Subject: bench microscope for stone setters

Hello,

We make vices and hand tools for jewellers. Customers keep asking for a microscope that leaves both hands free. We want a stereo zoom microscope with a third tube for a camera, carried over the bench on an arm, and expect to sell 2,000 a year.

The stand is screwed to the back of the bench. The work sits about 700 mm in front of it and 100 to 250 mm above the bench top. With one hand the user moves the head at least 150 mm up and down and 150 mm in and out, and it stays where he leaves it. He also tips the head up to 15 degrees from upright in any direction, and rests his forehead on the instrument with up to 15 N while he cuts. One person fits it, so it may weigh 13 kg at most.

He needs 8x to 40x without refocusing, 80 mm of free space under the head for gravers, 45 mm of focus travel, and eyepieces that suit eyes 57 to 70 mm apart. The stone must be lit evenly, from a 12 V adapter, with no more than 5 W.

Our customers already own accessories, so the head must take M48 x 0.75 auxiliary lenses, eyepieces with 30 mm barrels and 23.2 mm camera adapters, with a camera of up to 500 g. The head must also fit the usual 76 mm stereo microscope mount.

It should leave our works at a cost of 600 euros. We are metalworkers and buy our glass. We can pay for a dozen casting dies and moulds in all, and our folding press can't make a channel deeper than it is wide.

Please tell us what you would build.

## Design

**Carrying 4.5 kg at arm's length**

The load that shapes everything is the head hanging far from its stand. I allow 45 N for head, ball joint and focus unit. At 0.8 m that is 36 Nm, and with the arm's own weight about 45 Nm at the post.

A counterweighted boom is the simplest layout. But 45 N at 0.7 m against a 250 mm tail needs 126 N, or nearly 13 kg of iron. That is the whole mass allowance. So springs carry the weight.

One long parallelogram isn't enough either. It moves the head up and down, but hardly in and out. I use two, each with 235 mm between pivots: an upright rear arm for reach and a level forearm for height. Because each is a parallelogram, the nose keeps its angle while the head moves. The forearm swings from 26 degrees below level to 18 above, which gives 235 x (sin 26.3 + sin 17.7) = 176 mm. The rear arm leans 51 degrees from stop to stop and gives 183 mm.

The forearm must be held up with 45 N x 0.235 m = 10.6 Nm, and its own links add about 0.6 Nm. Its spring runs diagonally from a pin inside the elbow to a lug on the lower link. Near level it pulls about 190 N at 62 mm, or 11.8 Nm. The pin stands far back in the elbow, so a long, soft spring fits and the pull changes slowly. I estimate an error of at most 0.9 Nm over the travel, and 1.1 Nm on the rear arm. Pivot friction has to take up the rest. Each arm's six wave washers give about 6 x 0.2 x 100 N x 7 mm = 0.8 Nm, which isn't enough by itself. A 500 g camera adds 1.2 Nm. The spring's adjuster, with 6 mm either way, makes up 1.1 Nm of that.

At six of the eight pivots the bolt is tightened on a steel sleeve between plates 54 mm apart, and acetal bushes in the link run on the sleeve. Tightening the bolt therefore can't jam the joint. Wave washers press on the bush flanges and give steady drag.

The forehead needs more than drag: 15 N x 0.235 m = 3.5 Nm on the rear arm. At one pivot of each arm a lever squeezes the elbow's cheeks on phenolic bushes. With 2 Nm on the M6 lever I expect about 1.7 kN, and 2 x 0.3 x 1,700 N x 9 mm = 9 Nm.

The post is 30 mm steel, 410 mm long. Stress is low: 45,000 Nmm / 2,640 mm³ = 17 MPa. The M10 screw at its foot must clamp with 45,000 Nmm / 4 mm = 11 kN to keep the joint closed; 35 Nm of tightening gives about 17 kN. Stiffness decides. Over 310 mm of height the post tips enough to lower the head by about 1.3 mm. A 20 mm post would be five times softer, and the picture would bounce. A slit collar under the swivel block carries the weight, so the arm can be swung without dropping.

**Aiming and focusing**

A 44 mm steel ball pinched between two aluminium cups lets the head tip and turn, with one lever to lock it. A fork with two hinges would need two locks. An M6 rod runs from the lever through the focus bar, cups and ball. The ball's 17 mm bore lets it tip 15 degrees before it meets the rod.

The head moves on a 20 mm square bar with a rack. A 15-tooth, module 0.5 pinion moves it 23.6 mm a turn. The load on the pinion is about 45 N x 3.75 mm = 0.17 Nm, and a friction brake on its shaft holds that: its lined washer alone gives 0.3 x 150 N x 5 mm = 0.23 Nm.

The forehead rest stands on the bracket behind the 76 mm ring. Its push goes into the ball joint and not through the optics. That is 15 N x 0.3 m = 4.5 Nm; with 1.7 kN on the rod I expect the cups to hold 2 x 0.15 x 1,700 N x 22 mm = 11 Nm.

**Two pictures, one cam**

Two complete tubes converging on the work would need lens carriages running in two directions. I choose one 100 mm objective with two parallel paths, 28 mm apart, above it. Each pair of moving lenses then shares one carrier, and one cam drives both carriers. The paths still meet at 2 x atan(14/100) = 16 degrees, which gives good depth.

With 180 mm tube lenses and 10x eyepieces the magnification is 18 times the zoom group's own power. That runs from 0.389 to 2.5, so 7x to 45x. The variator travels 27 mm, while the compensator rises 12 mm and comes back.

Porro prisms set the pictures upright and shift each eye 25.5 mm from its pivot. Swivelling the two prism housings changes the eye spacing. A splitter feeds the camera tube.

**Where the tooling money goes**

Four housings have thin walls, curved outsides and pockets. Milling them from solid, 2,000 sets a year, doesn't fit a 600 euro product. They are die cast in A380 with main walls of 2.5 to 3 mm and draft, and only fits, seats and holes are machined. Two knobs, the forehead pad, the light housing and the pivot bushes are moulded. That makes nine tools.

Cast links would be four more, one over the dozen. So the links are sawn from 50 x 25 x 2 mm aluminium tube and jig drilled, which keeps their pivot distances equal.

Shoulder and nose plates are laser cut from 3 mm aluminium. The elbow is a folded channel, 60 mm wide and 146 mm deep, too deep for the customer's folding press. It is pressed in a U-die and drilled afterwards, so that its pivot holes line up. The swivel block, focus guide and bar are sawn from extrusions. Post, pins, ball, cups and tubes are turned. The zoom cam is turned brass with milled tracks.

Glass, clamping levers, hand knobs, wave washers, post bushes and fasteners are bought.

**Building it**

Post and collar go on the base first, then the swivel block with its plates, the rear links, the elbow with its stops, and the forearm. The focus unit is built on its own and bolted on. The springs are hooked in with the arm folded up, when they are shortest. The zoom is built upwards from the nose cone, and its variator lenses are centred before the housing closes. Each prism pair is aligned on its open seat before its cover goes on. The finished head drops into the ring.

**What holds and what doesn't**

- Reach of 700 mm: met, about 600 to 785 mm from the post.
- Work 100 to 250 mm high: met. At 700 mm out, the collar alone takes the focus from about 55 to 325 mm.
- Movement of 150 mm each way: met, 176 mm up and down and 183 mm in and out. Staying put isn't shown, as the wave washers give less than the springs' error. The bushes' own drag must be worked out, or stiffer washers fitted, before the test.
- Tilt of 15 degrees in any direction: missed. The head tips about 14 degrees towards the user, 11 to each side and only 3 or 4 away from him. The draw rod limits the ball, and the rest's knob meets the focus guide. An 18 mm bore lets the ball tip asin(9/22) - asin(3/22) = 16 degrees, and a low socket screw must replace the knob. How the screw, the rest's rod and a camera clear the focus unit and the ball lever at 15 degrees is still to be worked out.
- Forehead, 15 N: the locks have about twice the holding power by calculation; to be tested.
- Mass of 13 kg: I estimate 11.5 kg; to be weighed.
- 8x to 40x: met by calculation, 7x to 45x. Sharpness through the zoom is to be tested.
- Free space of 80 mm: met, about 90 mm under the light's cover.
- Focus travel of 45 mm: met, 55 mm.
- Eye spacing of 57 to 70 mm: met, 55 to 75 mm.
- Light: planned at 3.4 W from 12 V, against 5 W allowed. A ring of LEDs round the nose is to light the stone from all sides, but the LEDs and the 12 V socket aren't in the model yet. They must be chosen and their power added up; evenness is to be tested.
- Accessories and mount: met, with an M48 x 0.75 thread, 30 mm eyepiece seats, a 23.25 mm camera bore and a 76 mm spigot. The 500 g camera is to be tested on its tube.
- A dozen casting dies and moulds: met, nine. The extrusion dies and the elbow's U-die come on top.
- 600 euros: not costed. Sawn tube, laser-cut plates and bought levers serve it, but glass, castings and labour must be priced before release.

Two more weak spots. The forearm spring's hook sees about 1,300 MPa at full stretch with its adjuster tight (277 N, 17.2 mm coil, 2.8 mm wire, with the curvature factor). The wire bears that as a static load, with little to spare. The rear hook is the one that tires: I reckon with seven strokes from stop to stop a day, or some 17,000 in ten years of 240 days. A broken hook drops the head on the user's hands, so both springs need screwed-in end plugs instead of bent hooks. The plugs take up coils, so the balance has to be worked out again and the springs' life tested. And the forehead rest shares a plane with the camera tube, so it swings fully forward only with that tube lifted out. The user needs both at once: the rest's rod must stand outside its fork, beside the tube, with the pad brought back to the middle. The distance is still to be worked out for the largest camera.

I haven't put these changes into the model below yet. All three hold up its release, the springs first, and so do the missing LEDs and socket and the arm's unproven drag.

design.py (build123d, millimetres) builds the pieces and their assembly, and ends with product, the parts list, where each made piece names the folder of its shop programs. Its other words: bodies: what moves as one, the first standing still; joins: how the copies of a body hold; joints: a tree, each at 0 in the pose drawn; stops: copies that meet at the end of a range; loops: pins that close a linkage; couples: gears, screws, belts and cables; followers: pushed along until they touch; springs: their two ends; order: each copy with the way it comes from, and how far; show: about six seconds of the product at work; stands: false if it is held, hung or bolted down; mounted: what a wall, door or bench holds; carries: the load of its use; yearly: how many are made in a year; spec: the ratings, loads, sizes and flows of such a product; turn: leaves its place by turning. Part 1 of 3:

FILE: design.py
"""Jeweller's trinocular zoom microscope on a spring-balanced arm."""
from collections import namedtuple
from functools import cache
from math import acos, atan, atan2, cos, degrees, pi, radians, sin, sqrt, tan

from build123d import *


LOW = Align.CENTER, Align.CENTER, Align.MIN
CUT = Mode.SUBTRACT
SIDES = -1, 1  # near, far
PITCH = {2: 0.4, 3: 0.5, 4: 0.7, 5: 0.8, 6: 1, 8: 1.25, 10: 1.5, 12: 1.75}
RUN, TIGHT = 0.05, 0.04  # off a running shaft, onto a pressed one
UP, DOWN, FORE, AFT, NEAR, FAR = (0, 0, 1), (0, 0, -1), (-1, 0, 0), (1, 0, 0), (0, -1, 0), (0, 1, 0)
Bore = namedtuple("Bore", "at along d depth kind sink", defaults=("drill", 0))  # kind: drill, ream, tap or flat
Knob = namedtuple("Knob", "d height dome proud flutes")  # proud: how far its bush stands out of the skirt


def polar(r, angle):
    return Vector(r * cos(radians(angle)), r * sin(radians(angle)))


# Base and post
BASE_L, BASE_W, BASE_T, BASE_TURN = 160, 105, 12, 23
POST_D, POST_L, POST_TAP = 30, 410, (10, 22)
COLLAR_D, COLLAR_H = 40, 12
EAR_X, EAR_W, SLIT, PINCH = 29, 18, 2, Vector(23, 5)  # the collar's clamp
BASE_HOLES = [Bore((0, 0, 0), UP, 11, BASE_T, sink=22.6),  # post screw
              *[Bore((62 * i, 34 * j, BASE_T), DOWN, 9, BASE_T, sink=18) for i in SIDES for j in SIDES]]  # M8 bench screws
COLLAR_HOLES = [Bore((PINCH.X, EAR_W / 2, PINCH.Y), NEAR, *size) for size in ((5.5, EAR_W / 2), (5, EAR_W, "tap"))]

# Arms; plates are drawn flat, with y up
SHEET, BEND_R = 3, 4
LINK_L, LINK_W, LINK_H, LINK_WALL, LINK_R = 235, 50, 25, 2, 2
HEEL = 11  # the rear link ends this far under its shoulder pivot, so that its corner swings clear of the post
BOLT, BOLT_HOLE, WASHER_T = 6, 6.4, 1.6
SLEEVE_D, BUSH_D, BUSH_L, FLANGE_D, FLANGE_T = 10, 14, 5, 25, 2  # each pivot runs on a steel sleeve
WAVE_T, LOCK_PLAY = 0.8, 0.15  # of FLANGE_T: a wave washer, or at a lock the play that its lever takes up
GAP = LINK_W + 2 * FLANGE_T
INNER, OUTER = GAP / 2, GAP / 2 + SHEET
REAR_ANGLE, FORE_ANGLE, ELBOW_TIP = 90.7, 178.3, 2.5
REACH, LIFT = (-50, 1), (-28, 16)  # the upright rear arm stops clear of the post and its spring
ELBOW_TOP, ELBOW_END = 32, 91
ELBOW_UPPER, ELBOW_LOWER, ELBOW_SCREW = Vector(74, 0), Vector(20, -100), Vector(-43, -32)
ELBOW_PIN = Vector(40, -26)  # far enough back for a spring soft enough to balance the forearm at every height
STOP_T, TAIL, MITRE, BUFFER_H, BUFFER_FACE = 10, 22, 55, 4, 10.1  # stop plates, link tails and rubber buffers
CLINCH_D, SPACER_D = 8.7, 20
LUG_D, LUG_H, LUG_EYE, EYE_OUT, ADJUSTER_L = 11, 17, 10, 16, 34  # the adjuster goes 6 mm either way
FORE_LUG, REAR_LUG = 173, 213  # along the link
PIN_D, WAIST_D, PIN_TAP, EYE_D, EYE_T = 10, 6, (BOLT, 13.5), 8, 3  # waist and eye
FORE_SPRING, REAR_SPRING = (20, 2.8), (14, 2.2)  # outside, wire
LINK_HOLES = [Bore((x, 0, -LINK_W / 2), UP, BUSH_D, LINK_W, "ream") for x in (0, LINK_L)]
REAR_LUG_HOLES = [Bore((REAR_LUG, -LINK_H / 2, 0), FAR, BOLT_HOLE, LINK_WALL)]
FORE_LUG_HOLES = [Bore((FORE_LUG, s * LINK_H / 2, 0), (0, -s, 0), d, LINK_WALL) for s, d in zip(SIDES, (BOLT_HOLE, 16))]  # a socket reaches the nut from below
LUG_HOLES = [Bore((-LUG_D / 2, 0, LUG_EYE), AFT, 5.3, LUG_D)]
EYE_HOLES = [Bore((-EYE_T / 2, 0, 0), AFT, 4, EYE_T)]


def mirrored(p):
    return Vector(-p.X, p.Y)


REAR_PAIR = (ELBOW_LOWER - ELBOW_UPPER).rotate(Axis.Z, ELBOW_TIP)  # from a parallelogram's one pivot to the other
FORE_PAIR = mirrored(ELBOW_LOWER - ELBOW_UPPER).rotate(Axis.Z, ELBOW_TIP)
ELBOW_PIVOTS = [ELBOW_UPPER, ELBOW_LOWER, mirrored(ELBOW_UPPER), mirrored(ELBOW_LOWER)]


def on_link(pivot, angle, along, aside):
    """A point of a link that leaves the elbow's pivot at this angle."""
    return pivot + Vector(along, aside).rotate(Axis.Z, angle - ELBOW_TIP)


STOP_OUTLINE = [*[on_link(ELBOW_PIVOTS[3], FORE_ANGLE - LIFT[1], x, -LINK_H / 2) for x in (40, 26)],  # meets the raised forearm,
                *[on_link(ELBOW_LOWER, REAR_ANGLE + 180 - REACH[0], -TAIL - y * tan(radians(MITRE)), y) for y in (5, 17)],  # the rear arm's tail at full reach
                *[on_link(ELBOW_UPPER, REAR_ANGLE + 180 - REACH[1], x, -LINK_H / 2) for x in (52, 36)],  # and the upright rear arm
                ELBOW_PIN + (11, 12), ELBOW_SCREW + (-9, 10)]
STOP_HOLES = [Bore((*tuple(p)[:2], STOP_T), DOWN, d, STOP_T, kind) for p, d, kind in ((ELBOW_SCREW, BOLT, "tap"), (ELBOW_PIN, PIN_D + 0.1, "drill"))]
DROOP = radians(FORE_ANGLE - ELBOW_TIP - LIFT[0] - 180)  # the lowered forearm's tail rises against the buffers
BUFFER_X = (ELBOW_TOP - SHEET - BUFFER_H - LINK_H / 2 / cos(DROOP)) / tan(DROOP) - ELBOW_UPPER.X - BUFFER_FACE / 2
ELBOW_HOLES = [*[Bore((p.X, -OUTER, p.Y), FAR, BOLT_HOLE, 2 * OUTER) for p in (*ELBOW_PIVOTS, ELBOW_SCREW)],
               *[Bore((p.X, OUTER, p.Y), NEAR, d, SHEET) for d, places in ((CLINCH_D, ELBOW_PIVOTS[::2]), (BOLT_HOLE, [ELBOW_PIN])) for p in places]]  # far side

# Shoulder, about the middle of the swivel block
SHOULDER_Z, SHOULDER_PIVOT, SHOULDER_PIN = 320, Vector(-33, 77), Vector(-52, 38)
BLOCK_L, BLOCK_H, POST_BUSH_D, POST_BUSH_T = 51, 122, 34, 2
BLOCK_SCREWS = [Vector(19 * i, 53 * j) for i in SIDES for j in SIDES]
BLOCK_HOLES = [*[Bore((p.X, s * INNER, p.Y), (0, -s, 0), BOLT, 13.5, "tap") for p in BLOCK_SCREWS for s in SIDES],
               Bore((0, INNER, 0), NEAR, 8, 13, "tap")]

# Nose, about the upper link's pivot
BAR_X, BAR, BAR_BORE, BAR_Z, BAR_L, BAR_TIP, FOCUS = -53, 20, 7, -124, 169, 14, (-50, 5)
GUIDE_Z, GUIDE_L, GUIDE_FRONT, GUIDE_REAR, GUIDE_FAR, GIB_T, GIB_ROOM = -105, 108, -26, 31, 20, 3, 0.5  # a gib in front and one on the far side
NOSE_SCREWS, SMALL_SCREWS = ([Vector(x, y) for y in (-5, -97)] for x in (-71, -28))
PINION_TEETH, MODULE = 15, 0.5  # 24 mm a turn
RACK_W, RACK_H, RACK_L, RACK_Z, STOP_Z, SLOT_W, SLOT_DEEP = 10, 25, 91, -90, -75, 4.5, 4.5
PINION_AT = Vector(BAR_X + BAR / 2 + RACK_H + (PINION_TEETH / 2 - 1) * MODULE, -67)  # the mesh is set in the play of the plates' screws
RACK_GAPS = [PINION_AT.Y - RACK_Z + k * pi * MODULE for k in range(-7, 37)]
RACK_SCREWS = 4.5, RACK_L - 4.5
GIB_SCREWS = -15, -90
SHAFT_D, FLAT, FLAT_L, FOCUS_SHAFT, ZOOM_SHAFT = 6, 2, 12, 91, 120
# The focus brake: the far knob screws along the shaft, squeezes two disc springs to about 150 N and is locked by its set screw
FOCUS_BUSH_D, FOCUS_FLANGE = 10, 2
BRAKE_T = FOCUS_SHAFT / 2 - FLAT_L - OUTER - FOCUS_FLANGE
HUB_D, HUB_L, HUB_KNURL, HUB_SCREW = 14, 16, 7, 6  # the knobs' brass bush
FOCUS_KNOB, ZOOM_KNOB = Knob(42, 24, 9, -2, 20), Knob(34, 19, 2.5, 3.2, 24)
HUB_HOLES = [Bore((0, HUB_D / 2, HUB_SCREW), (0, -1, 0), 4, 6.5, "tap")]
SLOT = [STOP_Z - BAR_Z - z + (SLOT_W - 4) / 2 * s for z, s in zip(FOCUS, (1, -1))]
GUIDE_HOLES = [*[Bore((p.X - BAR_X, s * INNER, p.Y), (0, -s, 0), d, deep, "tap")
                 for places, d, deep in ((NOSE_SCREWS, BOLT, 13.5), (SMALL_SCREWS, 4, 9)) for p in places for s in SIDES],
               *[Bore((0, GUIDE_FAR, z), NEAR, 4, 8, "tap") for z in (*GIB_SCREWS, STOP_Z)],
               *[Bore((GUIDE_FRONT, 0, z), AFT, d, 15, "tap") for z, d in ((GIB_SCREWS[0], 5), (GIB_SCREWS[1], 5), (STOP_Z, 4))]]
NOSE_HOLES = [Bore(tuple(PINION_AT), UP, FOCUS_BUSH_D, SHEET, "ream")]
CUP_PINS = [(6 * s, 6 * s) for s in SIDES]  # key the upper cup to the bar
BAR_HOLES = [*[Bore((*p, 0), UP, 3, 7, "ream") for p in CUP_PINS], *[Bore((BAR / 2, 0, RACK_Z - BAR_Z + z), FORE, 3, 8.5, "tap") for z in RACK_SCREWS]]
RACK_HOLES = [Bore((RACK_H, 0, z), FORE, d, deep, kind) for z in RACK_SCREWS for d, deep, kind in ((6, RACK_H - 6, "flat"), (3.4, RACK_H, "drill"))]

# Ball joint and head holder, about the middle of the ring's top
BALL_R, BALL_BORE, CUP_D, CUP_H, CUP_EDGE, CUP_RELIEF = 22, 17, 40, 19, 12.5, 30  # the cups bear at their rims
CUP_HOLES = [Bore((*p, CUP_EDGE + CUP_H), DOWN, 3.1, 5.5) for p in CUP_PINS]
BALL_X, STEM_Z, STEM_D, HEAD_TIP, HEAD_TURN = 156, -11, 12, 8.5, 6
BALL_HOLES = [Bore((-BALL_R, 0, 0), AFT, STEM_D, 19.5, "tap")]
MOUNT_D, RING_D, RING_H = 76, 87, 22  # standard 76 mm stereo head mount
BRACKET_X, BRACKET_T, BRACKET_W, BRACKET_TOP, FORK_W, FORK_Z, FORK_R, RING_SCREW_Y = 62, 20, 50, 114, 30, 15, 12, 18
BRACKET_REAR = BRACKET_X + BRACKET_T
STEM_THREAD, STEM_TIP, STEM_X = 35, 14, BRACKET_X + 2
STEM_L = BALL_X - BALL_BORE / 2 - 0.5 - STEM_X
BARREL_AT, BARREL_D, BARREL_L = Vector(BRACKET_X + BRACKET_T / 2, 0, 103), 24, FORK_W - 2  # a friction washer at each end
TILT_SPACER = 15  # sets the side knobs wide of the head, which lifts out between them
ROD_D, ROD_BELOW, ROD_L, ROD_FLAT, ROD_LEAN, PAD_Z, PAD_TIP = 12, 19, 219, 18, 12.5, 193, 13
PAD_R, PAD_T, PAD_H, PAD_BACK, PAD_ARC, PAD_LUG, FOAM_T = 50, 3, 28, 14, 58, 4, 4
RING_HOLES = [*[Bore((BRACKET_X, s * RING_SCREW_Y, STEM_Z), FORE, BOLT, 13.5, "tap") for s in SIDES],
              Bore((0, -RING_D / 2, STEM_Z), (0, 1, 0), 5, 8, "tap")]
BRACKET_HOLES = [Bore((BRACKET_REAR, 0, STEM_Z), FORE, STEM_D, BRACKET_T + 4, "tap"),
                 *[Bore((BRACKET_REAR, s * RING_SCREW_Y, STEM_Z), FORE, *size) for s in SIDES for size in ((11, 6.5, "flat"), (6.6, BRACKET_T))]]
FORK_HOLES = [Bore((BARREL_AT.X, s * BRACKET_W / 2, BARREL_AT.Z), (0, -s, 0), BOLT_HOLE, 11) for s in SIDES]
BARREL_HOLES = [Bore((0, -BARREL_D / 2, 0), (0, 1, 0), 12.1, BARREL_D), Bore((BARREL_D / 2, 0, 0), FORE, 6, 9, "tap"),
                *[Bore((0, 0, s * BARREL_L / 2), (0, 0, -s), 6, 11, "tap") for s in SIDES]]
ROD_HOLES = [Bore((0, PAD_LUG, PAD_Z), (0, -1, 0), 5, ROD_D, "tap")]
PAD_HOLES = [Bore((0, 2 * PAD_LUG, 0), (0, -1, 0), 5.3, PAD_LUG)]

# Head housings
WALL, DRAFT, SEAM_Z, LIP, FACE_N, FACE_T = 3, 1.5, 40, 2.5, 79, 5  # walls and the lip that centres the upper housing
HEAD_FRONT, HEAD_REAR, HEAD_HALF, ROOF = -57, 61, 50, (Vector(-2, 109.7), Vector(61, 77))
PORT_X, PORT_Z, PORT_D, PORT_T, PORT_BORE, PORT_L, PORT_GROOVE = 36, 111, 45, 6, 28, 14, (26, 3.2)  # socket and groove
CASE_SCREWS = [Vector(x, s * y) for x, y in ((-37, 27), (44, 33)) for s in SIDES]
CONE_Z, CONE_D, CONE_BORE, SPIGOT_D, FLOOR_Z = -68, 62, 58, 62, -34.5
AUX_D, AUX_PITCH, AUX_L = 48, 0.75, 5  # standard M48 x 0.75 thread for auxiliary lenses
CONE_SCREWS = [polar(34.5, a) for a in (60, 180, 300)]
FACE = Rot(0, -45, 0) * Pos(0, 0, FACE_N)  # the sloping face; its x runs up the slope

# Zoom: a common objective, then on each path a fixed lens, a variator, a compensator and a tube lens
BEAM_Y, LENS_D, LENS_T, OBJECTIVE_D, OBJECTIVE_Z = 14, 18, 5, 46, -54
F_OBJECTIVE, F_OUTER, F_VARIATOR, F_TUBE, F_EYEPIECE = 100, 55, 12.5, 180, 25
# Each variator sits on the aperture stop, in a cell that three screws centre until its image stands still through the zoom
VARIATOR_D, APERTURE, CELL_D, CELL_SCREW_Z = 8, 5.5, 17.5, 2.5
POWER = [m * F_OBJECTIVE / F_TUBE * F_EYEPIECE / 250 for m in (7, 45)]  # of the variator, at 7x and 45x
LENS_Z, BRIDGE_Z, BRIDGE_T, CARRIER_T, LOBE_R, POCKET = FLOOR_Z - 2.5, 42, 8, 9, 12, 7
PRISM_W, PRISM_SUNK = 17, 1.5  # the prism cluster lies in a groove across the bridge
PRISM_Z = BRIDGE_Z + BRIDGE_T - PRISM_SUNK
GUIDE_RODS, GUIDE_ROD_D, ROD_LOBE, FOLLOWER_D = [Vector(14.5, 18.5 * s) for s in SIDES], 5, 5, 3
CAM_X, CAM_D, CAM_BORE, CAM_SEAT, CAM_WEB, CAM_TURN, CAM_Z, SPINDLE_PLAY = 18, 20.6, 16.6, 7, 4, 315, 4.9, 0.6
RUN_ON, RELIEF_W, TRACKS = 15, 6, {-1: (CAM_TURN + 14, 0.15), 1: (CAM_TURN + 22.5, 0.6)}  # lower and upper track: the angle and depth of the cutter's relief
ZOOM_Z, GEAR_MODULE, GEAR_TEETH, GEAR_HELIX, GEAR_W, GEAR_HUB = 29, 0.5, 17, 45, 6, 10.5
ZOOM_X, ZOOM_SEAT = CAM_X + 12.05, 47.2
GEAR_HOLES = [Bore((0, GEAR_HUB / 2, GEAR_W), (0, -1, 0), 2, 3.5, "tap")]


def zoom(power):
    """The cam's angle, and the heights of variator and compensator that keep the focus."""
    low, high, now = (0.12 * m**2 - 1 / m for m in (*POWER, power))  # spreads the slope evenly
    variator = LENS_Z + F_OUTER - F_VARIATOR * (1 + 1 / power)
    return CAM_TURN * (now - low) / (high - low), variator, variator + F_OUTER - F_VARIATOR * (1 + power)


def lens_seats(top, seat, through):
    return [Bore((0, s * BEAM_Y, top), DOWN, *size) for s in SIDES for size in ((LENS_D - 2, through), (LENS_D + 0.1, seat, "flat"))]


_, VARIATOR_Z, COMPENSATOR_Z = zoom(POWER[0])
CAM_ENDS = {-1: VARIATOR_Z + 0.5 - CAM_Z, 1: zoom(1)[2] - 1 - CAM_Z}
CONE_HOLES = [*lens_seats(FLOOR_Z, FLOOR_Z - LENS_Z + LENS_T / 2, 16), Bore((CAM_X, 0, FLOOR_Z), DOWN, 4, 7, "ream"),
              *[Bore((p.X, p.Y, FLOOR_Z), DOWN, *size) for p in GUIDE_RODS for size in ((8, POCKET, "flat"), (4, POCKET + 5.5, "ream"))],
              *[Bore(tuple(p), DOWN, 4, 9, "tap") for p in CONE_SCREWS]]
CARRIER_HOLES = [*lens_seats(CARRIER_T / 2, (CARRIER_T + LENS_T) / 2, CARRIER_T),
                 *[Bore((p.X, p.Y, CARRIER_T / 2), DOWN, GUIDE_ROD_D, CARRIER_T, "ream") for p in GUIDE_RODS]]
FOLLOWER_HOLES = [Bore((CAM_X - 11, 0, 0), FORE, FOLLOWER_D, 8, "ream")]
CELL_HOLES = [Bore(tuple(polar(r, s * a) + (0, s * BEAM_Y, CELL_SCREW_Z)), tuple(polar(-1, s * a)), 2, r - CELL_D / 2 + 0.5, "tap")
              for s in SIDES for a, r in ((0, GUIDE_RODS[0].X + ROD_LOBE), (105, LOBE_R), (215, LOBE_R / cos(radians(35))))]
KEY_HOLES = [h._replace(d=2.2, depth=h.depth - 5, kind="drill") for h in CELL_HOLES[::3]]
BRIDGE_HOLES = [*lens_seats(BRIDGE_T, PRISM_SUNK + LENS_T + 0.2, BRIDGE_T), Bore((CAM_X, 0, BRIDGE_T), DOWN, 4, BRIDGE_T, "ream"),
                *[Bore((p.X, p.Y, BRIDGE_T), DOWN, 3.1, BRIDGE_T) for p in GUIDE_RODS]]

# Prism housings and eyepieces, about a pivot on the sloping face
PIVOT_U, PIVOT_D, PORRO, PRISM_H, SEAT_T, SEAT_Z, PORRO_Z, BOSS_T = 38, 20, 18, 46, 4, 2, 21.7, 6.5
PIVOT_BORE, PIVOT_SEAT, PIVOT_FLANGE, SPOT_D, SPOT, RING_NUT = 16, 18.5, 27, 30, 0.5, 3.5  # flange and ring nut bear on spot faces
PIVOT_END, PIVOT_THREAD = SPOT - FACE_T - WAVE_T - RING_NUT - 0.5, 5
HOLDER, HOLDER_L, HOLDER_AT = (15, 30, 3), 16, Vector(-8.9, 11)  # an angle, shifted under its screws to bring the two images together
HOLDER_HOLES = [Bore((9, HOLDER[2], 4.5 * s), NEAR, 2.6, HOLDER[2]) for s in SIDES]
EYES, SWIVEL_PIN, COVER_WALL = (-13, 22), 20, 2.5  # 55 to 75 mm between the eyes
COVER = [(0, 0, 13.5), (PORRO, PORRO, 22), (3, 17, 25), (-14, 15, 20)]
FINE, TUBE_THREAD, TUBE_D, TUBE_L, EYEPIECE_D = 1, 28, 34, 30, 30  # standard 30 mm eyepiece barrel
DIOPTRE_Z, DIOPTRE_L, DIOPTRE_D, RIB_D, RIBS, DIOPTRE_TRAVEL = 18, 26, 39, 42, 30, 3
RIB_Z, RIB_L, FLUTE_D, FLUTE_OUT = 2, 17, 4, 1.3
DIOPTRE_THREAD = TUBE_L - DIOPTRE_Z + DIOPTRE_TRAVEL + 1.5
DIOPTRE_HOLES = [Bore((-DIOPTRE_D / 2, 0, DIOPTRE_L - 4), AFT, 3, 6, "tap")]
PHOTO_L, PHOTO_BORE, CAMERA_Z, CAMERA_L = 50, 23.25, 18, 66  # takes the standard 23.2 mm camera adapter after anodising
PHOTO_THREAD, CAMERA_THREAD = 36.5, 46  # the camera tube screws out until the image lies the standard 10 mm under its rim
LOCK_D, LOCK_H, LOCK_NECK, LOCK_FLUTES = 39, 9, 3, 16
INWARD = Vector(1, 0, -1).normalized()
FACE_HOLES = [Bore(tuple((FACE * Pos(PIVOT_U + k, s * (BEAM_Y + k))).position), tuple(INWARD), d, FACE_T, "ream")
              for s in SIDES for k, d in ((0, PIVOT_D), (SWIVEL_PIN * sqrt(0.5), 3))]
SPOT_FACES = [Bore(tuple(INWARD * deep + h.at), tuple(INWARD * way), SPOT_D, SPOT, "flat") for deep, way in ((0, 1), (FACE_T, -1)) for h in FACE_HOLES[::2]]
UPPER_HOLES = [*[Bore((p.X, p.Y, SEAM_Z), UP, 3, 9, "tap") for p in CASE_SCREWS],
               Bore((PORT_X, PORT_D / 2, PORT_Z - PORT_T / 2), (0, -1, 0), 3, 10, "tap")]
ZOOM_STOP = Bore((ZOOM_X - 4, ZOOM_SEAT, ZOOM_Z - 4 / tan(radians(180 - CAM_TURN / 2))), (0, -1, 0), 4, 7)  # the far knob's set screw meets it at both ends
LOWER_HOLES = [*[Bore((p.X, p.Y, 0), UP, 4.5, WALL) for p in CONE_SCREWS], *[Bore((p.X, p.Y, SEAM_Z - WALL), UP, 3.4, WALL) for p in CASE_SCREWS],
               *[Bore((ZOOM_X, s * ZOOM_SEAT, ZOOM_Z), (0, -s, 0), SHAFT_D, 7, "ream") for s in SIDES], ZOOM_STOP]
ZOOM_SEATS = [Bore((ZOOM_X, s * (ZOOM_SEAT + 1), ZOOM_Z), (0, -s, 0), HUB_D + 1, 1, "flat") for s in SIDES]


def cover_screws(side, inset):
    """Where the screws stand that hold a prism housing on its seat, and the way out."""
    return [(Vector(x, side * y, SEAT_T / 2 + 0.5) + polar(r - inset, side * a), polar(1, side * a)) for (x, y, r), a in ((COVER[2], 90), (COVER[1], -25), (COVER[3], 190))]


# Ring light, about the middle of its lower rim
LIGHT_Z, LIGHT_D, LIGHT_H, LIGHT_BORE, LIGHT_COLLAR, LIGHT_TOP, LIGHT_WALL, GRIP_Z = -67, 106, 17, 64, 72, 27, 2, 22
BOX_W, BOX_Y, BOX_H, BOARD_Z, BOARD_T, LENS_SHEET = 50, 84, 25, 7.4, 1.6, 1.5
BOARD_D, BOARD_BORE, TAB_W, TAB_Y = 100, 71, 43, 81

BOARD_SCREWS = [polar(45.5, 210), polar(45.5, 330), Vector(17, 76), Vector(-17, 55)]
DIMMER_AT, JACK_X, GRIPS = Vector(7, 64), -10, (30, 150, 270)  # dimmer and socket
LIGHT_HOLES = [*[Bore(tuple(polar(LIGHT_COLLAR / 2, a) + (0, 0, GRIP_Z)), tuple(polar(-1, a)), 4, 5) for a in GRIPS],
               Bore((JACK_X, BOX_Y, BOARD_Z + BOARD_T + 6.5), (0, -1, 0), 11, 3), Bore((DIMMER_AT.X, DIMMER_AT.Y, BOX_H), DOWN, 7.3, LIGHT_WALL)]


def steps(z, *sizes, mode=Mode.ADD):
    """Cylinders (diameter, length), one on the other from z."""
    for d, length in sizes:
        with Locations((0, 0, z)):
            Cylinder(d / 2, length, align=LOW, mode=mode)
        z += length


def taper(at, d0, d1, length, mode=Mode.ADD):
    with Locations(at):
        Cone(d0 / 2, d1 / 2, length, align=LOW, mode=mode)


def bevel(piece, size, *ends):
    """Chamfers the outer rim of the lowest (0) or highest (-1) end."""
    levels = piece.edges().filter_by(GeomType.CIRCLE).group_by(Axis.Z)
    chamfer([levels[k].sort_by(SortBy.RADIUS)[-1] for k in ends], size)


def drill(holes):
    for h in holes:
        with Locations(Plane(h.at, z_dir=h.along)):
            steps(-1, (h.d, h.depth + 1), mode=CUT)
            if h.kind == "tap":
                steps(0, (h.d - PITCH[h.d], h.depth + 2 * PITCH[h.d]), mode=CUT)
            if h.sink:
                Cone(h.sink / 2, 0, h.sink / 2, align=LOW, mode=CUT)


def belt(circles, inset=0):
    """The face inside a belt drawn anticlockwise round circles (x, y, radius)."""
    circles = [(Vector(x, y), r - inset) for x, y, r in circles]
    ways = [degrees(atan2((b - a).Y, (b - a).X) - acos((r - q) / (b - a).length)) for (a, r), (b, q) in zip(circles, circles[1:] + circles[:1])]
    with BuildSketch() as sketch:
        with BuildLine():
            for k, (at, r) in enumerate(circles):
                before, q = circles[k - 1]
                Line(before + polar(q, ways[k - 1]), at + polar(r, ways[k - 1]))
                CenterArc(at, r, ways[k - 1], (ways[k] - ways[k - 1]) % 360)
        make_face()
    return sketch.face()


def teeth(module, count, helix=0):
    """An involute wheel's section, a tooth on +x."""
    r, angle = module * count / 2 / cos(radians(helix)), atan(tan(radians(20)) / cos(radians(helix)))
    base, root = r * cos(angle), r - 1.25 * module
    radii = sorted({root, max(root, base), r, r + module})
    roll = [acos(min(base / q, 1)) for q in radii]
    half = [degrees(pi / 2 / count - 0.04 / r + tan(angle) - angle - tan(a) + a) for a in roll]
    with BuildSketch() as sketch:
        with BuildLine():
            for k in range(count):
                left, right = ([polar(q, 360 * k / count + s * a) for q, a in zip(radii, half)] for s in SIDES)
                for flank in left, right:
                    ThreePointArc(*flank[-3:])
                    if root < base:
                        Line(*flank[:2])
                Line(left[-1], right[-1])
                Line(right[0], polar(root, 360 * (k + 1) / count - half[0]))
        make_face()
    return sketch.face()


# ---- Stand
def make_base():
    with BuildPart() as base:
        with BuildSketch():
            RectangleRounded(BASE_L, BASE_W, 2)
        extrude(amount=BASE_T)
        drill(BASE_HOLES)
    return base.part


def make_post():
    with BuildPart() as post:
        steps(0, (POST_D - RUN, POST_L))
        bevel(post, 1, 0, -1)
        drill([Bore((0, 0, 0), UP, *POST_TAP, "tap")])
    return post.part


def collar_plan(bore):
    with BuildSketch() as plan:
        Circle(COLLAR_D / 2)
        with Locations((EAR_X / 2, 0)):
            RectangleRounded(EAR_X, EAR_W, 1)
        Circle(bore / 2, mode=CUT)
    return plan.face()


def make_collar():
    with BuildPart() as collar:
        extrude(collar_plan(POST_D + 0.05), COLLAR_H)
        drill(COLLAR_HOLES)
        with Locations((EAR_X, 0, 0)):
            Box(2 * EAR_X, SLIT, COLLAR_H, align=LOW, mode=CUT)
    return collar.part


def make_swivel_block():
    with BuildPart() as block:
        with BuildSketch():
            RectangleRounded(BLOCK_L, GAP, 1)
            Circle(POST_BUSH_D / 2, mode=CUT)
        extrude(amount=BLOCK_H / 2, both=True)
        drill(BLOCK_HOLES)
    return block.part


def plate(outline, *holes):
    with BuildPart() as part:
        with BuildSketch():
            add(belt(outline))
            for d, places in holes:
                with Locations(places):
                    Circle(d / 2, mode=CUT)
        extrude(amount=SHEET)
    return part.part


def make_shoulder_plate(knob=False):
    low = SHOULDER_PIVOT + REAR_PAIR
    outline = [(24, -56, 5), (24, 90, 5), (SHOULDER_PIVOT.X, 82, 13), (low.X, low.Y, 16), (-24, -51, 10)]
    return plate(outline, (BOLT_HOLE, [SHOULDER_PIVOT, low, SHOULDER_PIN, *BLOCK_SCREWS]), *[(8.4, [Vector()])] * knob)  # the swing lock's hole


def nose_blank():
    outline = [(FORE_PAIR.X, FORE_PAIR.Y - 2, 18), (-3, 0, 17), (-74, 5, 12), (-66, FORE_PAIR.Y, 20)]
    return plate(outline, (BOLT_HOLE, [Vector(), FORE_PAIR, *NOSE_SCREWS]), (4.5, SMALL_SCREWS))


def drilled(blank, holes):
    with BuildPart() as part:
        add(blank)
        drill(holes)
    return part.part


def make_nose_plate():
    return drilled(nose_blank(), NOSE_HOLES)


def cheek():
    with BuildSketch() as sketch:
        with BuildLine():
            half = [(ELBOW_END, ELBOW_TOP), (ELBOW_END, -10), (ELBOW_LOWER.X + 9, ELBOW_LOWER.Y - 14)]
            Polyline(*half[::-1], *[(-x, y) for x, y in half], close=True)
        make_face()
        fillet(sketch.vertices().sort_by(Axis.Y)[:4], 12)
    return sketch.face()


def fold(inset):
    """The block inside the elbow's outer (0) or inner (SHEET) face."""
    with BuildPart() as block:
        with Locations((0, 0, ELBOW_TOP - inset)):
            Box(3 * ELBOW_END, 2 * (OUTER - inset), 2 * ELBOW_END, align=(Align.CENTER, Align.CENTER, Align.MAX))
        fillet(block.edges().filter_by(Axis.X).group_by(Axis.Z)[-1], BEND_R + SHEET - inset)
    return block.part


def make_elbow():
    with BuildPart() as elbow:
        extrude(Plane.XZ * cheek(), OUTER, both=True)
        add(fold(0), mode=Mode.INTERSECT)
        add(fold(SHEET), mode=CUT)
        drill(ELBOW_HOLES)
    return elbow.part


def make_link(holes=(), tail=0, heel=LINK_H / 2):
    """The first (tail -1) or second (1) end may run on past its pivot, mitred."""
    with BuildPart() as link:
        with BuildSketch(Plane.YZ.offset(-heel - 2 * TAIL * (tail < 0))):
            RectangleRounded(LINK_H, LINK_W, LINK_R)
            Rectangle(LINK_H - 2 * LINK_WALL, LINK_W - 2 * LINK_WALL, mode=CUT)
        extrude(amount=heel + LINK_L + LINK_H / 2 + 2 * TAIL * abs(tail))
        if tail:
            split(bisect_by=Plane((LINK_L * (tail > 0) + TAIL * tail, 0, 0), z_dir=polar(1, 90 - tail * (90 - MITRE))), keep=Keep.BOTTOM)
        drill([*LINK_HOLES, *holes])
    return link.part


def make_pivot_bush():
    return sleeve(-BUSH_L, SLEEVE_D, (BUSH_D + 2 * TIGHT, BUSH_L), (FLANGE_D, FLANGE_T - WAVE_T))


def make_friction_bush():
    with BuildPart() as bush:
        add(sleeve(-BUSH_L, SLEEVE_D, (BUSH_D + 2 * TIGHT, BUSH_L), (FLANGE_D, FLANGE_T - LOCK_PLAY)))
        bevel(bush, 0.5, -1)
    return bush.part


def make_pivot_sleeve(length=GAP):
    return sleeve(-length / 2, BOLT + 0.1, (SLEEVE_D - 0.2, length))


def make_lock_sleeve():
    return make_pivot_sleeve(GAP - 2)  # short, so that the lever squeezes the friction bushes


def make_link_spacer():
    length = LINK_W - 2 * LINK_WALL - 0.4  # bedded in epoxy, it takes the lever's squeeze off the link's walls
    with BuildPart() as spacer:
        add(sleeve(-length / 2, BUSH_D + 0.2, (SPACER_D, length)))
        bevel(spacer, 0.5, 0, -1)
    return spacer.part


def stop_blank():
    with BuildPart() as stop:
        with BuildSketch() as outline:
            Polygon(*STOP_OUTLINE, align=None)
            fillet(outline.vertices(), 2)
        extrude(amount=STOP_T)
    return stop.part


def make_stop_plate():
    return drilled(stop_blank(), STOP_HOLES)


def make_spring_pin():
    with BuildPart() as pin:
        steps(-INNER, (PIN_D, INNER - 9), (WAIST_D, 18), (PIN_D, INNER - 9))
        bevel(pin, 0.4, 0, -1)
        drill([Bore((0, 0, s * INNER), (0, 0, -s), *PIN_TAP, "tap") for s in SIDES])
    return pin.part


def make_lug():
    with BuildPart() as lug:
        steps(-11, (BOLT, 9), (4.6, 2), (LUG_D, LUG_H))
        bevel(lug, 0.8, 0, -1)
        drill(LUG_HOLES)
    return lug.part


def adjuster_blank():
    with BuildPart() as adjuster:
        steps(-ADJUSTER_L, (5, ADJUSTER_L - 6), (3.8, 2), (EYE_D, 8.5))
        bevel(adjuster, 0.6, 0, -1)
    return adjuster.part


def make_adjuster():
    with BuildPart() as adjuster:
        add(adjuster_blank())
        with Locations([(s * (EYE_T + EYE_D) / 2, 0, -3.2) for s in SIDES]):
            Box(EYE_D, EYE_D, EYE_D, align=LOW, mode=CUT)
        drill(EYE_HOLES)
    return adjuster.part


def make_spring(d, wire, length):
    with BuildPart() as spring:
        steps(0, (d, length))
        steps(0, (d - 2 * wire, length), mode=CUT)
    return spring.part


def make_arm_spring(d, wire, length):
    r = (d - wire) / 2
    with BuildPart() as spring:
        add(Pos(0, 0, 2 * r - wire) * make_spring(d, wire, length - 4 * r + 2 * wire))
        for z, turn in (r, 0), (length - r, 180):
            with BuildSketch(Pos(0, 0, z) * Rot(turn, 0, 0) * Plane.XY):
                with Locations((r, 0)):
                    Circle(wire / 2)
            revolve(axis=Axis((0, 0, z), (0, cos(radians(turn)), 0)), revolution_arc=240)
        steps(0, (2 * d, length), mode=Mode.INTERSECT)
    return spring.part


# ---- Focus unit and ball joint
def make_focus_guide():
    with BuildPart() as guide:
        with BuildSketch(Plane.XY.offset(GUIDE_Z)) as section:
            room = BAR / 2 + GIB_T + GIB_ROOM
            for x0, x1, y0, y1, mode in ((GUIDE_FRONT, GUIDE_REAR, -16, GUIDE_FAR, Mode.ADD), (GUIDE_FRONT, -12, -INNER, INNER, Mode.ADD), (19, GUIDE_REAR, -INNER, INNER, Mode.ADD),
                                         (-room, BAR / 2, -BAR / 2, room, CUT), (0, GUIDE_REAR, -RACK_W / 2 - 1, RACK_W / 2 + 1, CUT)):
                with Locations((x0, y0)):
                    Rectangle(x1 - x0, y1 - y0, align=Align.MIN, mode=mode)
            fillet(section.vertices(), 0.5)
        extrude(amount=GUIDE_L)
        drill(GUIDE_HOLES)
    return guide.part


def make_gib():
    with BuildPart() as gib:
        with BuildSketch():
            with Locations((GUIDE_Z + GUIDE_L / 2, 0)):
                Rectangle(GUIDE_L - 4, BAR - 1)
            with Locations((STOP_Z, 0)):
                Circle(2.1, mode=CUT)
        extrude(amount=GIB_T)
    return gib.part


def make_focus_bar():
    with BuildPart() as bar:
        with BuildSketch():
            RectangleRounded(BAR, BAR, 1)
            Circle(BAR_BORE / 2, mode=CUT)
        extrude(amount=BAR_L)
        taper((0, 0, 0), BAR_TIP + 2 * BAR_L, BAR_TIP, BAR_L, Mode.INTERSECT)
        with BuildSketch(Plane.YZ.offset(-BAR / 2)):
            SlotCenterPoint((0, sum(SLOT) / 2), (0, SLOT[0]), SLOT_W)
        extrude(amount=SLOT_DEEP, mode=CUT)
        drill(BAR_HOLES)
    return bar.part


def make_rack():
    with BuildPart() as rack:
        with Locations((RACK_H / 2, 0, 0)):
            Box(RACK_H, RACK_W, RACK_L, align=LOW)
        with BuildSketch(Plane.XZ):
            with Locations([(RACK_H - 1.125 * MODULE, z) for z in RACK_GAPS]):
                Trapezoid((pi / 2 + 2 * tan(radians(20))) * MODULE, 2.25 * MODULE, 70, rotation=90)
        extrude(amount=RACK_W / 2, both=True, mode=CUT)
        drill(RACK_HOLES)
    return rack.part


def make_shaft(length, *ends):
    """With a flat for a knob at these ends."""
    with BuildPart() as shaft:
        steps(-length / 2, (SHAFT_D - RUN, length))
        with Locations([(0, FLAT + 1, s * (length - FLAT_L) / 2) for s in ends]):
            Box(SHAFT_D, 2, FLAT_L, mode=CUT)
    return shaft.part


def make_pinion():
    with BuildPart() as pinion:
        add(make_shaft(FOCUS_SHAFT, 1))
        extrude(teeth(MODULE, PINION_TEETH), RACK_W / 2, both=True)
        bevel(pinion, 0.6, 0)
    return pinion.part


def make_knob_bush():
    return drilled(sleeve(0, SHAFT_D, (HUB_D, HUB_L)), HUB_HOLES)


def knob_moulding(d, height, dome, proud, flutes):
    """A domed shell with a boss for the knurled end of its bush."""
    mouth = HUB_L - HUB_KNURL - proud
    with BuildPart() as knob:
        for inset, mode in (0, Mode.ADD), (2.4, CUT):
            r, top = d / 2 - inset, height - inset
            edge = (r - (top - dome) * tan(radians(2)), top - dome)
            with BuildSketch(Plane.XZ) as section:
                with BuildLine():
                    Polyline((0, top), (0, 0), (r, 0), edge)
                    TangentArc((0, top), edge, tangent=(1, 0))
                make_face()
                fillet(section.vertices().sort_by_distance((*edge, 0))[0], 1.2)
            revolve(axis=Axis.Z, mode=mode)
        taper((0, 0, mouth), HUB_D + 4, HUB_D + 4.4, height - 2.6 - mouth)
        taper((0, 0, mouth), HUB_D + 0.04, HUB_D - 0.1, HUB_KNURL, CUT)
        taper((0, 0, mouth), HUB_D - 1, HUB_D - 1.4, height - 2.4 - mouth, CUT)
        with PolarLocations(d / 2 + 0.3, flutes, 180 / flutes):
            taper((0, 0, 3), 2.2, 3.2, height, CUT)
    return knob.part


def key_hole(knob):
    return [Bore((0, knob.d / 2, HUB_SCREW - knob.proud), (0, -1, 0), 2.5, 4)]  # reaches the set screw from below


def make_knob(knob):
    return drilled(knob_moulding(*knob), key_hole(knob))


def make_cup():
    with BuildPart() as cup:
        steps(CUP_EDGE, (CUP_D, CUP_H))
        bevel(cup, 1, -1)
        Sphere(BALL_R, mode=CUT)
        steps(0, (CUP_RELIEF, BALL_R + 1), (BOLT_HOLE, CUP_H), mode=CUT)
    return cup.part


def make_keyed_cup():
    return drilled(make_cup(), CUP_HOLES)


def make_ball():
    with BuildPart() as ball:
        Sphere(BALL_R, rotation=(0, 0, 90))
        steps(-BALL_R, (BALL_BORE, 2 * BALL_R), mode=CUT)
        drill(BALL_HOLES)
    return ball.part


def make_stem():
    with BuildPart() as stem:
        steps(0, (STEM_D, STEM_L))
        bevel(stem, 1.1, 0, -1)
    return stem.part


# ---- Head holder and head rest
def make_head_ring():
    with BuildPart() as ring:
        with BuildSketch() as plan:
            Circle(RING_D / 2)
            with Locations((BRACKET_X / 2, 0)):
                Rectangle(BRACKET_X, BRACKET_W)
            fillet([v for v in plan.vertices() if 0 < v.X < BRACKET_X - 1], 7)
            Circle(MOUNT_D / 2 + 0.05, mode=CUT)
        extrude(amount=-RING_H)
        drill(RING_HOLES)
    return ring.part


def make_bracket():
    with BuildPart() as bracket:
        with BuildSketch(Plane.YZ.offset(BRACKET_X)):
            with Locations((0, -RING_H)):
                Rectangle(BRACKET_W, BRACKET_TOP + RING_H, align=LOW[1:])
            with Locations((0, FORK_Z)):
                RectangleRounded(FORK_W, BRACKET_TOP, FORK_R, align=LOW[1:], mode=CUT)
        extrude(amount=BRACKET_T)
        drill(BRACKET_HOLES + FORK_HOLES)
    return bracket.part


def barrel_blank():
    with BuildPart() as barrel:
        steps(-BARREL_L / 2, (BARREL_D, BARREL_L))
        bevel(barrel, 0.5, 0, -1)
    return barrel.part


def make_barrel():
    return drilled(barrel_blank(), BARREL_HOLES)


def make_rest_rod():
    with BuildPart() as rod:
        steps(-ROD_BELOW, (ROD_D, ROD_L))
        bevel(rod, 1, 0, -1)
        with Locations((0, PAD_LUG + 2, PAD_Z - ROD_FLAT)):
            Box(ROD_D, 4, ROD_L, align=LOW, mode=CUT)
        drill(ROD_HOLES)
    return rod.part


def pad_moulding():
    with BuildPart() as pad:
        with BuildSketch():
            SlotArc(Edge.make_three_point_arc(*[polar(PAD_R - PAD_T / 2, a) - (PAD_BACK + PAD_R, 0) for a in (-PAD_ARC, 0, PAD_ARC)]), PAD_T)
            with Locations((-PAD_BACK - 2, PAD_LUG)):
                Rectangle(PAD_BACK + 9, PAD_LUG, align=Align.MIN)
        extrude(amount=PAD_H / 2, taper=0.6)
        fillet(pad.faces().sort_by(Axis.Z)[-1].edges().sort_by(Axis.X)[-1], 6)
        mirror(about=Plane.XY)
    return pad.part


def make_pad():
    return drilled(pad_moulding(), PAD_HOLES)


def make_foam():
    with BuildPart() as foam:
        with BuildSketch(Plane.XZ):
            with Locations((PAD_R - PAD_T - FOAM_T / 2, 0)):
                Rectangle(FOAM_T, PAD_H)
        revolve(axis=Axis.Z, revolution_arc=2 * PAD_ARC)
    return foam.part

# ---- Head
def make_nose_cone():
    with BuildPart() as cone:
        steps(CONE_Z, (CONE_D, LIGHT_Z + GRIP_Z - 2 - CONE_Z), (CONE_D - 2, 4), (CONE_D, 4))  # groove for the ring light's screws
        taper((0, 0, LIGHT_Z + GRIP_Z + 6), CONE_D, 68, -RING_H - 1 - LIGHT_Z - GRIP_Z - 6)
        steps(-RING_H - 1, (MOUNT_D - RUN, RING_H + 1), (SPIGOT_D - RUN, 2.5))
        steps(FLOOR_Z, (CONE_BORE, 40), mode=CUT)
        steps(CONE_Z, (AUX_D, AUX_L), (AUX_D + 0.4, 1.5), (OBJECTIVE_D + 0.1, OBJECTIVE_Z - CONE_Z - AUX_L - 1.5), (OBJECTIVE_D - 1.5, 4), mode=CUT)
        drill(CONE_HOLES)
    return cone.part


def plan(front, rear, half, inset=0):
    return belt([(rear - 12, 12 - half, 12), (rear - 12, half - 12, 12), (front + 28, half - 28, 28), (front + 28, 28 - half, 28)], inset)


def lower_casting():
    with BuildPart() as case:
        for inset, mode in (0, Mode.ADD), (WALL, CUT):
            loft([Pos(0, 0, inset) * plan(HEAD_FRONT + 5, HEAD_REAR - 2, HEAD_HALF - 1.5, 2 + inset), Pos(0, 0, SEAM_Z) * plan(HEAD_FRONT, HEAD_REAR, HEAD_HALF, 2 + inset)], mode=mode)
            fillet(case.faces().filter_by(Plane.XY).sort_by(Axis.Z)[bool(inset)].edges(), 1.5 if inset else 3)
        with BuildSketch(Plane.XY.offset(SEAM_Z)):
            add(plan(HEAD_FRONT, HEAD_REAR, HEAD_HALF, WALL + 0.15))
            add(plan(HEAD_FRONT, HEAD_REAR, HEAD_HALF, WALL + 2), mode=CUT)
        extrude(amount=LIP, taper=3)
        for p in CASE_SCREWS:  # hollow columns
            taper(p, 14, 11.6, SEAM_Z)
            taper(p, 9.4, 7, SEAM_Z - WALL, CUT)
        with BuildSketch(Plane.XY.offset(WALL - 0.5)):  # pads for the zoom shaft and its stop
            with Locations([(ZOOM_X - 1.5, s * (ZOOM_SEAT - 3.7)) for s in SIDES]):
                Rectangle(15, 5)
        extrude(amount=ZOOM_Z + 4.5, taper=1)
        taper((0, 0, 0), SPIGOT_D - 0.9, SPIGOT_D - 0.5, WALL, CUT)
    return case.part


def make_lower_housing():
    return drilled(lower_casting(), [Bore((0, 0, 0), UP, SPIGOT_D, WALL), *LOWER_HOLES, *ZOOM_SEATS])


def hood(wall, face, top):
    """The upper housing's body, or with walls the room in it."""
    with BuildPart() as body:
        extrude(Pos(0, 0, SEAM_Z) * plan(HEAD_FRONT, HEAD_REAR, HEAD_HALF, wall), PORT_Z, taper=DRAFT)
        split(bisect_by=Plane(FACE).offset(-face), keep=Keep.BOTTOM)
        slope = ROOF[1] - ROOF[0]
        split(bisect_by=Plane((ROOF[0].X, 0, ROOF[0].Y), z_dir=(-slope.Y, 0, slope.X)).offset(-wall), keep=Keep.BOTTOM)
        fillet([e for f in body.faces().sort_by(Axis.Z)[-9:] if f.normal_at().Z > 0.5 for e in f.edges()], 4.5 - wall)
        taper((PORT_X, 0, 72 - 8 * bool(wall)), PORT_D + 2 - 2 * wall, PORT_D - 2 * wall, PORT_Z - top - 72 + 8 * bool(wall))
    return body.part


def upper_casting():
    with BuildPart() as case:
        add(hood(0, 0, 0))
        add(hood(WALL, FACE_T, PORT_T), mode=CUT)
        for p in CASE_SCREWS:  # screw bosses
            roof = min(FACE_N * sqrt(2) + p.X - 4.5, ROOF[0].Y + (ROOF[1] - ROOF[0]).Y * (p.X - ROOF[0].X) / (ROOF[1] - ROOF[0]).X - 2)
            with Locations(p + (0, 0, SEAM_Z)):
                Cone(2.9, 3.5, roof - SEAM_Z + 2, align=LOW)
        add(hood(0, 0, 0), mode=Mode.INTERSECT)
        taper((PORT_X, 0, PORT_Z - PORT_L), PORT_BORE + 5, PORT_BORE + 5.5, PORT_L - 1)
        taper((PORT_X, 0, PORT_Z - PORT_L), PORT_BORE - 0.4, PORT_BORE - 0.9, PORT_L, CUT)
    return case.part


def make_upper_housing():
    return drilled(upper_casting(), [Bore((PORT_X, 0, PORT_Z), DOWN, PORT_BORE, PORT_L), *FACE_HOLES, *SPOT_FACES, *UPPER_HOLES])


def carrier_plan(*more):
    near, far = GUIDE_RODS
    return belt([(near.X, near.Y, ROD_LOBE), *more, (far.X, far.Y, ROD_LOBE), (0, BEAM_Y, LOBE_R), (0, -BEAM_Y, LOBE_R)])


def make_carrier():
    with BuildPart() as carrier:
        with BuildSketch():
            add(carrier_plan())
            with Locations((CAM_X, 0)):
                Circle(11, mode=CUT)
        extrude(amount=CARRIER_T / 2, both=True)
        drill(CARRIER_HOLES + FOLLOWER_HOLES + KEY_HOLES + CELL_HOLES)
    return carrier.part


def make_lens_cell():
    height = (CARRIER_T + LENS_T) / 2
    with BuildPart() as cell:
        steps(-LENS_T / 2, (CELL_D, height))
        steps(-LENS_T / 2, (APERTURE, 1), (VARIATOR_D + 0.1, height), mode=CUT)
    return cell.part


def make_bridge():
    with BuildPart() as bridge:
        extrude(carrier_plan((CAM_X, 0, 6)), BRIDGE_T)
        with Locations((0, 0, BRIDGE_T - PRISM_SUNK)):
            Box(PRISM_W + 0.1, CONE_BORE, PRISM_SUNK, align=LOW, mode=CUT)
        drill(BRIDGE_HOLES)
    return bridge.part


def make_guide_rod():
    with BuildPart() as rod:
        steps(FLOOR_Z - POCKET - 5, (4 - RUN, 5), (GUIDE_ROD_D - RUN, BRIDGE_Z - FLOOR_Z + POCKET), (3, BRIDGE_T + 4))
        bevel(rod, 0.3, 0, -1)
    return rod.part


def make_spindle():
    low, high = CAM_Z - CAM_WEB / 2, CAM_Z + CAM_WEB / 2  # the cam is pressed on against a shoulder
    with BuildPart() as spindle:
        steps(FLOOR_Z - 5.5, (4 - RUN, 5.5), (8, low - FLOOR_Z), (CAM_SEAT + TIGHT, CAM_WEB), (SHAFT_D - RUN, BRIDGE_Z - SPINDLE_PLAY - high), (4 - RUN, 6))
        bevel(spindle, 0.3, 0, -1)
    return spindle.part


def cam_track(way):
    """Angles and heights of the lower (-1) rim, which drives the variator, or the upper (1), which drives the compensator; each runs on past the zoom's stop."""
    track, inside, rows = 1 if way < 0 else 2, CAM_BORE / 2, []
    for k in range(25):
        power = POWER[0] * (POWER[1] / POWER[0]) ** (k / 24)
        here, later = zoom(power), zoom(power + 0.001)
        slope = atan2(later[track] - here[track], radians(later[0] - here[0]) * inside)
        rows.append((here[0] + way * degrees(FOLLOWER_D / 2 * sin(slope) / inside), here[track] - CAM_Z - way * FOLLOWER_D / 2 * cos(slope), tan(slope)))
    first, last = [(a, rows[k][1] + rows[k][2] * radians(a - rows[k][0]) * inside) for k, a in ((0, -RUN_ON), (-1, CAM_TURN + RUN_ON))]
    return [first, *[row[:2] for row in rows[1:-1]], last]


def cam_blank():
    with BuildPart() as cam:
        steps(CAM_ENDS[-1], (CAM_D, CAM_ENDS[1] - CAM_ENDS[-1]))
        steps(CAM_ENDS[-1], (CAM_BORE, -CAM_ENDS[-1] - CAM_WEB / 2), (CAM_SEAT, CAM_WEB), (CAM_BORE, CAM_ENDS[1]), mode=CUT)
    return cam.part


def make_cam():
    with BuildPart() as cam:
        add(cam_blank())
        for way, (angle, deep) in TRACKS.items():
            rows = cam_track(way)
            loft([Rot(0, 0, 180 - a) * Face(Wire.make_polygon([(6, 0, z), (12, 0, z), (12, 0, 45 * way), (6, 0, 45 * way)])) for a, z in rows], mode=CUT)
            with BuildSketch(Plane.YZ.rotated((0, 0, 180 - angle)).offset(CAM_D / 4)):
                SlotCenterPoint((0, 45 * way), (0, rows[-1][1] + way * (RELIEF_W / 2 - deep)), RELIEF_W)
            extrude(amount=CAM_D / 2, mode=CUT)
    return cam.part


def make_zoom_gear():
    twist = degrees(GEAR_W * sin(radians(GEAR_HELIX)) / (GEAR_MODULE * GEAR_TEETH / 2))
    with BuildPart() as gear:
        section = Pos(0, 0, -GEAR_W / 2) * Rot(0, 0, -twist / 2) * teeth(GEAR_MODULE, GEAR_TEETH, GEAR_HELIX)
        add(Solid.extrude_linear_with_rotation(section, (0, 0, 0), (0, 0, GEAR_W), twist))
        steps(GEAR_W / 2, (GEAR_HUB, GEAR_W))
        steps(-GEAR_W / 2, (SHAFT_D, 2 * GEAR_W), mode=CUT)
        drill(GEAR_HOLES)
    return gear.part


def cover_plan(side, inset):
    return belt([(x, side * y, r) for x, y, r in COVER[::side]], inset)


def prism_casting(side):
    with BuildPart() as cover:
        extrude(cover_plan(side, 0), PRISM_H, taper=1)
        fillet(cover.faces().sort_by(Axis.Z)[-1].edges(), 3)
        extrude(cover_plan(side, COVER_WALL), PRISM_H - WALL, taper=1.4, mode=CUT)
        fillet(cover.faces().filter_by(Plane.XY).sort_by(Axis.Z)[1].edges(), 1)
        taper((PORRO, side * PORRO, PRISM_H - BOSS_T), TUBE_THREAD + 4.5, TUBE_THREAD + 5.5, BOSS_T - 1)
        taper((PORRO, side * PORRO, PRISM_H - BOSS_T), TUBE_THREAD - 1.4, TUBE_THREAD - 2.2, BOSS_T, CUT)
    return cover.part


def cover_holes(side):
    return [Bore(tuple(at), tuple(-out), 2.2, COVER_WALL + 0.5) for at, out in cover_screws(side, 0)]


def make_prism_housing(side):
    return drilled(prism_casting(side), [Bore((PORRO, side * PORRO, PRISM_H), DOWN, TUBE_THREAD, BOSS_T), *cover_holes(side)])


SEAT_HOLES = [Bore((0, 0, SEAT_T), DOWN, PIVOT_SEAT, SEAT_T, "ream"),
              *[Bore((HOLDER_AT.X - h.at[0], HOLDER_AT.Y + h.at[2], SEAT_T), DOWN, 2, SEAT_T, "tap") for h in HOLDER_HOLES],
              *[Bore((at.X, at.Y, SEAT_T / 2), tuple(-out), 2, 4.5, "tap") for at, out in cover_screws(1, COVER_WALL + 0.15)]]


def seat_blank():
    with BuildPart() as seat:
        with BuildSketch():
            add(cover_plan(1, COVER_WALL + 0.15))
            SlotArc(Edge.make_three_point_arc(*[polar(SWIVEL_PIN, 45 - a) for a in (EYES[0] + 1.4, 0, EYES[1] - 1.4)]), 4, mode=CUT)  # for the stop pin
        extrude(amount=SEAT_T)
    return seat.part


def make_prism_seat():
    return drilled(seat_blank(), SEAT_HOLES)


def make_prism_holder():
    foot, height, wall = HOLDER
    with BuildPart() as holder:
        with BuildSketch():
            Rectangle(foot, wall, align=Align.MIN)
            Rectangle(wall, height, align=Align.MIN)
        extrude(amount=HOLDER_L / 2, both=True)
        drill(HOLDER_HOLES)
    return holder.part


def make_prism_pivot():
    with BuildPart() as pivot:
        steps(PIVOT_END, (PIVOT_D - RUN, -SPOT - PIVOT_END), (PIVOT_FLANGE, SPOT + SEAT_Z - 0.5), (PIVOT_SEAT + 3, 1), (PIVOT_SEAT + 1.5 * TIGHT, SEAT_T))
        bevel(pivot, 0.4, 0, -1)
        steps(PIVOT_END, (PIVOT_BORE, 20), mode=CUT)
    return pivot.part


def make_eyepiece_tube():
    with BuildPart() as tube:
        steps(-6, (TUBE_THREAD, 4.4), (TUBE_THREAD - 1.5, 1.6), (TUBE_D, 9), (TUBE_D - 1, 1), (TUBE_D, TUBE_L - 10))
        bevel(tube, 0.6, 0, -1)
        steps(-6, (23, TUBE_L - 4), (EYEPIECE_D + 0.2, 10), mode=CUT)
    return tube.part


def make_dioptre_ring():
    with BuildPart() as ring:
        steps(0, (DIOPTRE_D, RIB_Z), (RIB_D, RIB_L), (DIOPTRE_D, DIOPTRE_L - RIB_Z - RIB_L))
        bevel(ring, 1, 0)
        with PolarLocations(RIB_D / 2 + FLUTE_OUT, RIBS):
            steps(RIB_Z, (FLUTE_D, RIB_L), mode=CUT)
        steps(0, (TUBE_D, TUBE_L - DIOPTRE_Z + DIOPTRE_TRAVEL - 2.5), (TUBE_D + 0.4, 2.5), (EYEPIECE_D + 0.05, DIOPTRE_L), mode=CUT)  # 30 F8 after anodising
        drill(DIOPTRE_HOLES)
    return ring.part


def make_eyepiece():
    with BuildPart() as eyepiece:
        steps(-18, (EYEPIECE_D - RUN, 18), (38, 23))
        taper((0, 0, 23), 38, 43, 3)
        steps(26, (43, 3))
        bevel(eyepiece, 0.6, 0, -1)
        steps(-18, (20, 14), (23, 14), (25.1, 19), mode=CUT)  # field stop and lens seat
    return eyepiece.part


def make_photo_tube():
    with BuildPart() as tube:
        land = (PORT_T - PORT_GROOVE[1]) / 2
        steps(-PORT_L, (PORT_BORE - RUN, PORT_L - PORT_T + land), PORT_GROOVE, (PORT_BORE - RUN, land), (PORT_D - 1, 9), (33, PHOTO_L - 9))
        bevel(tube, 0.5, 0, -1)
        steps(-PORT_L, (PHOTO_BORE, PORT_L + PHOTO_L - PHOTO_THREAD - 2.5), (TUBE_THREAD + 0.4, 2.5), (TUBE_THREAD, PHOTO_THREAD), mode=CUT)
    return tube.part


def make_lock_ring():
    with BuildPart() as ring:
        steps(0, (LOCK_D - 2, LOCK_NECK), (LOCK_D, LOCK_H - LOCK_NECK))
        bevel(ring, 0.5, 0, -1)
        with PolarLocations(LOCK_D / 2 + FLUTE_OUT, LOCK_FLUTES):
            steps(LOCK_NECK, (FLUTE_D, LOCK_H), mode=CUT)
        steps(0, (TUBE_THREAD, LOCK_H), mode=CUT)
    return ring.part


def make_camera_tube():
    with BuildPart() as tube:
        steps(0, (TUBE_THREAD, CAMERA_L))
        bevel(tube, 0.6, 0, -1)
        steps(0, (PHOTO_BORE, CAMERA_L), mode=CUT)
    return tube.part
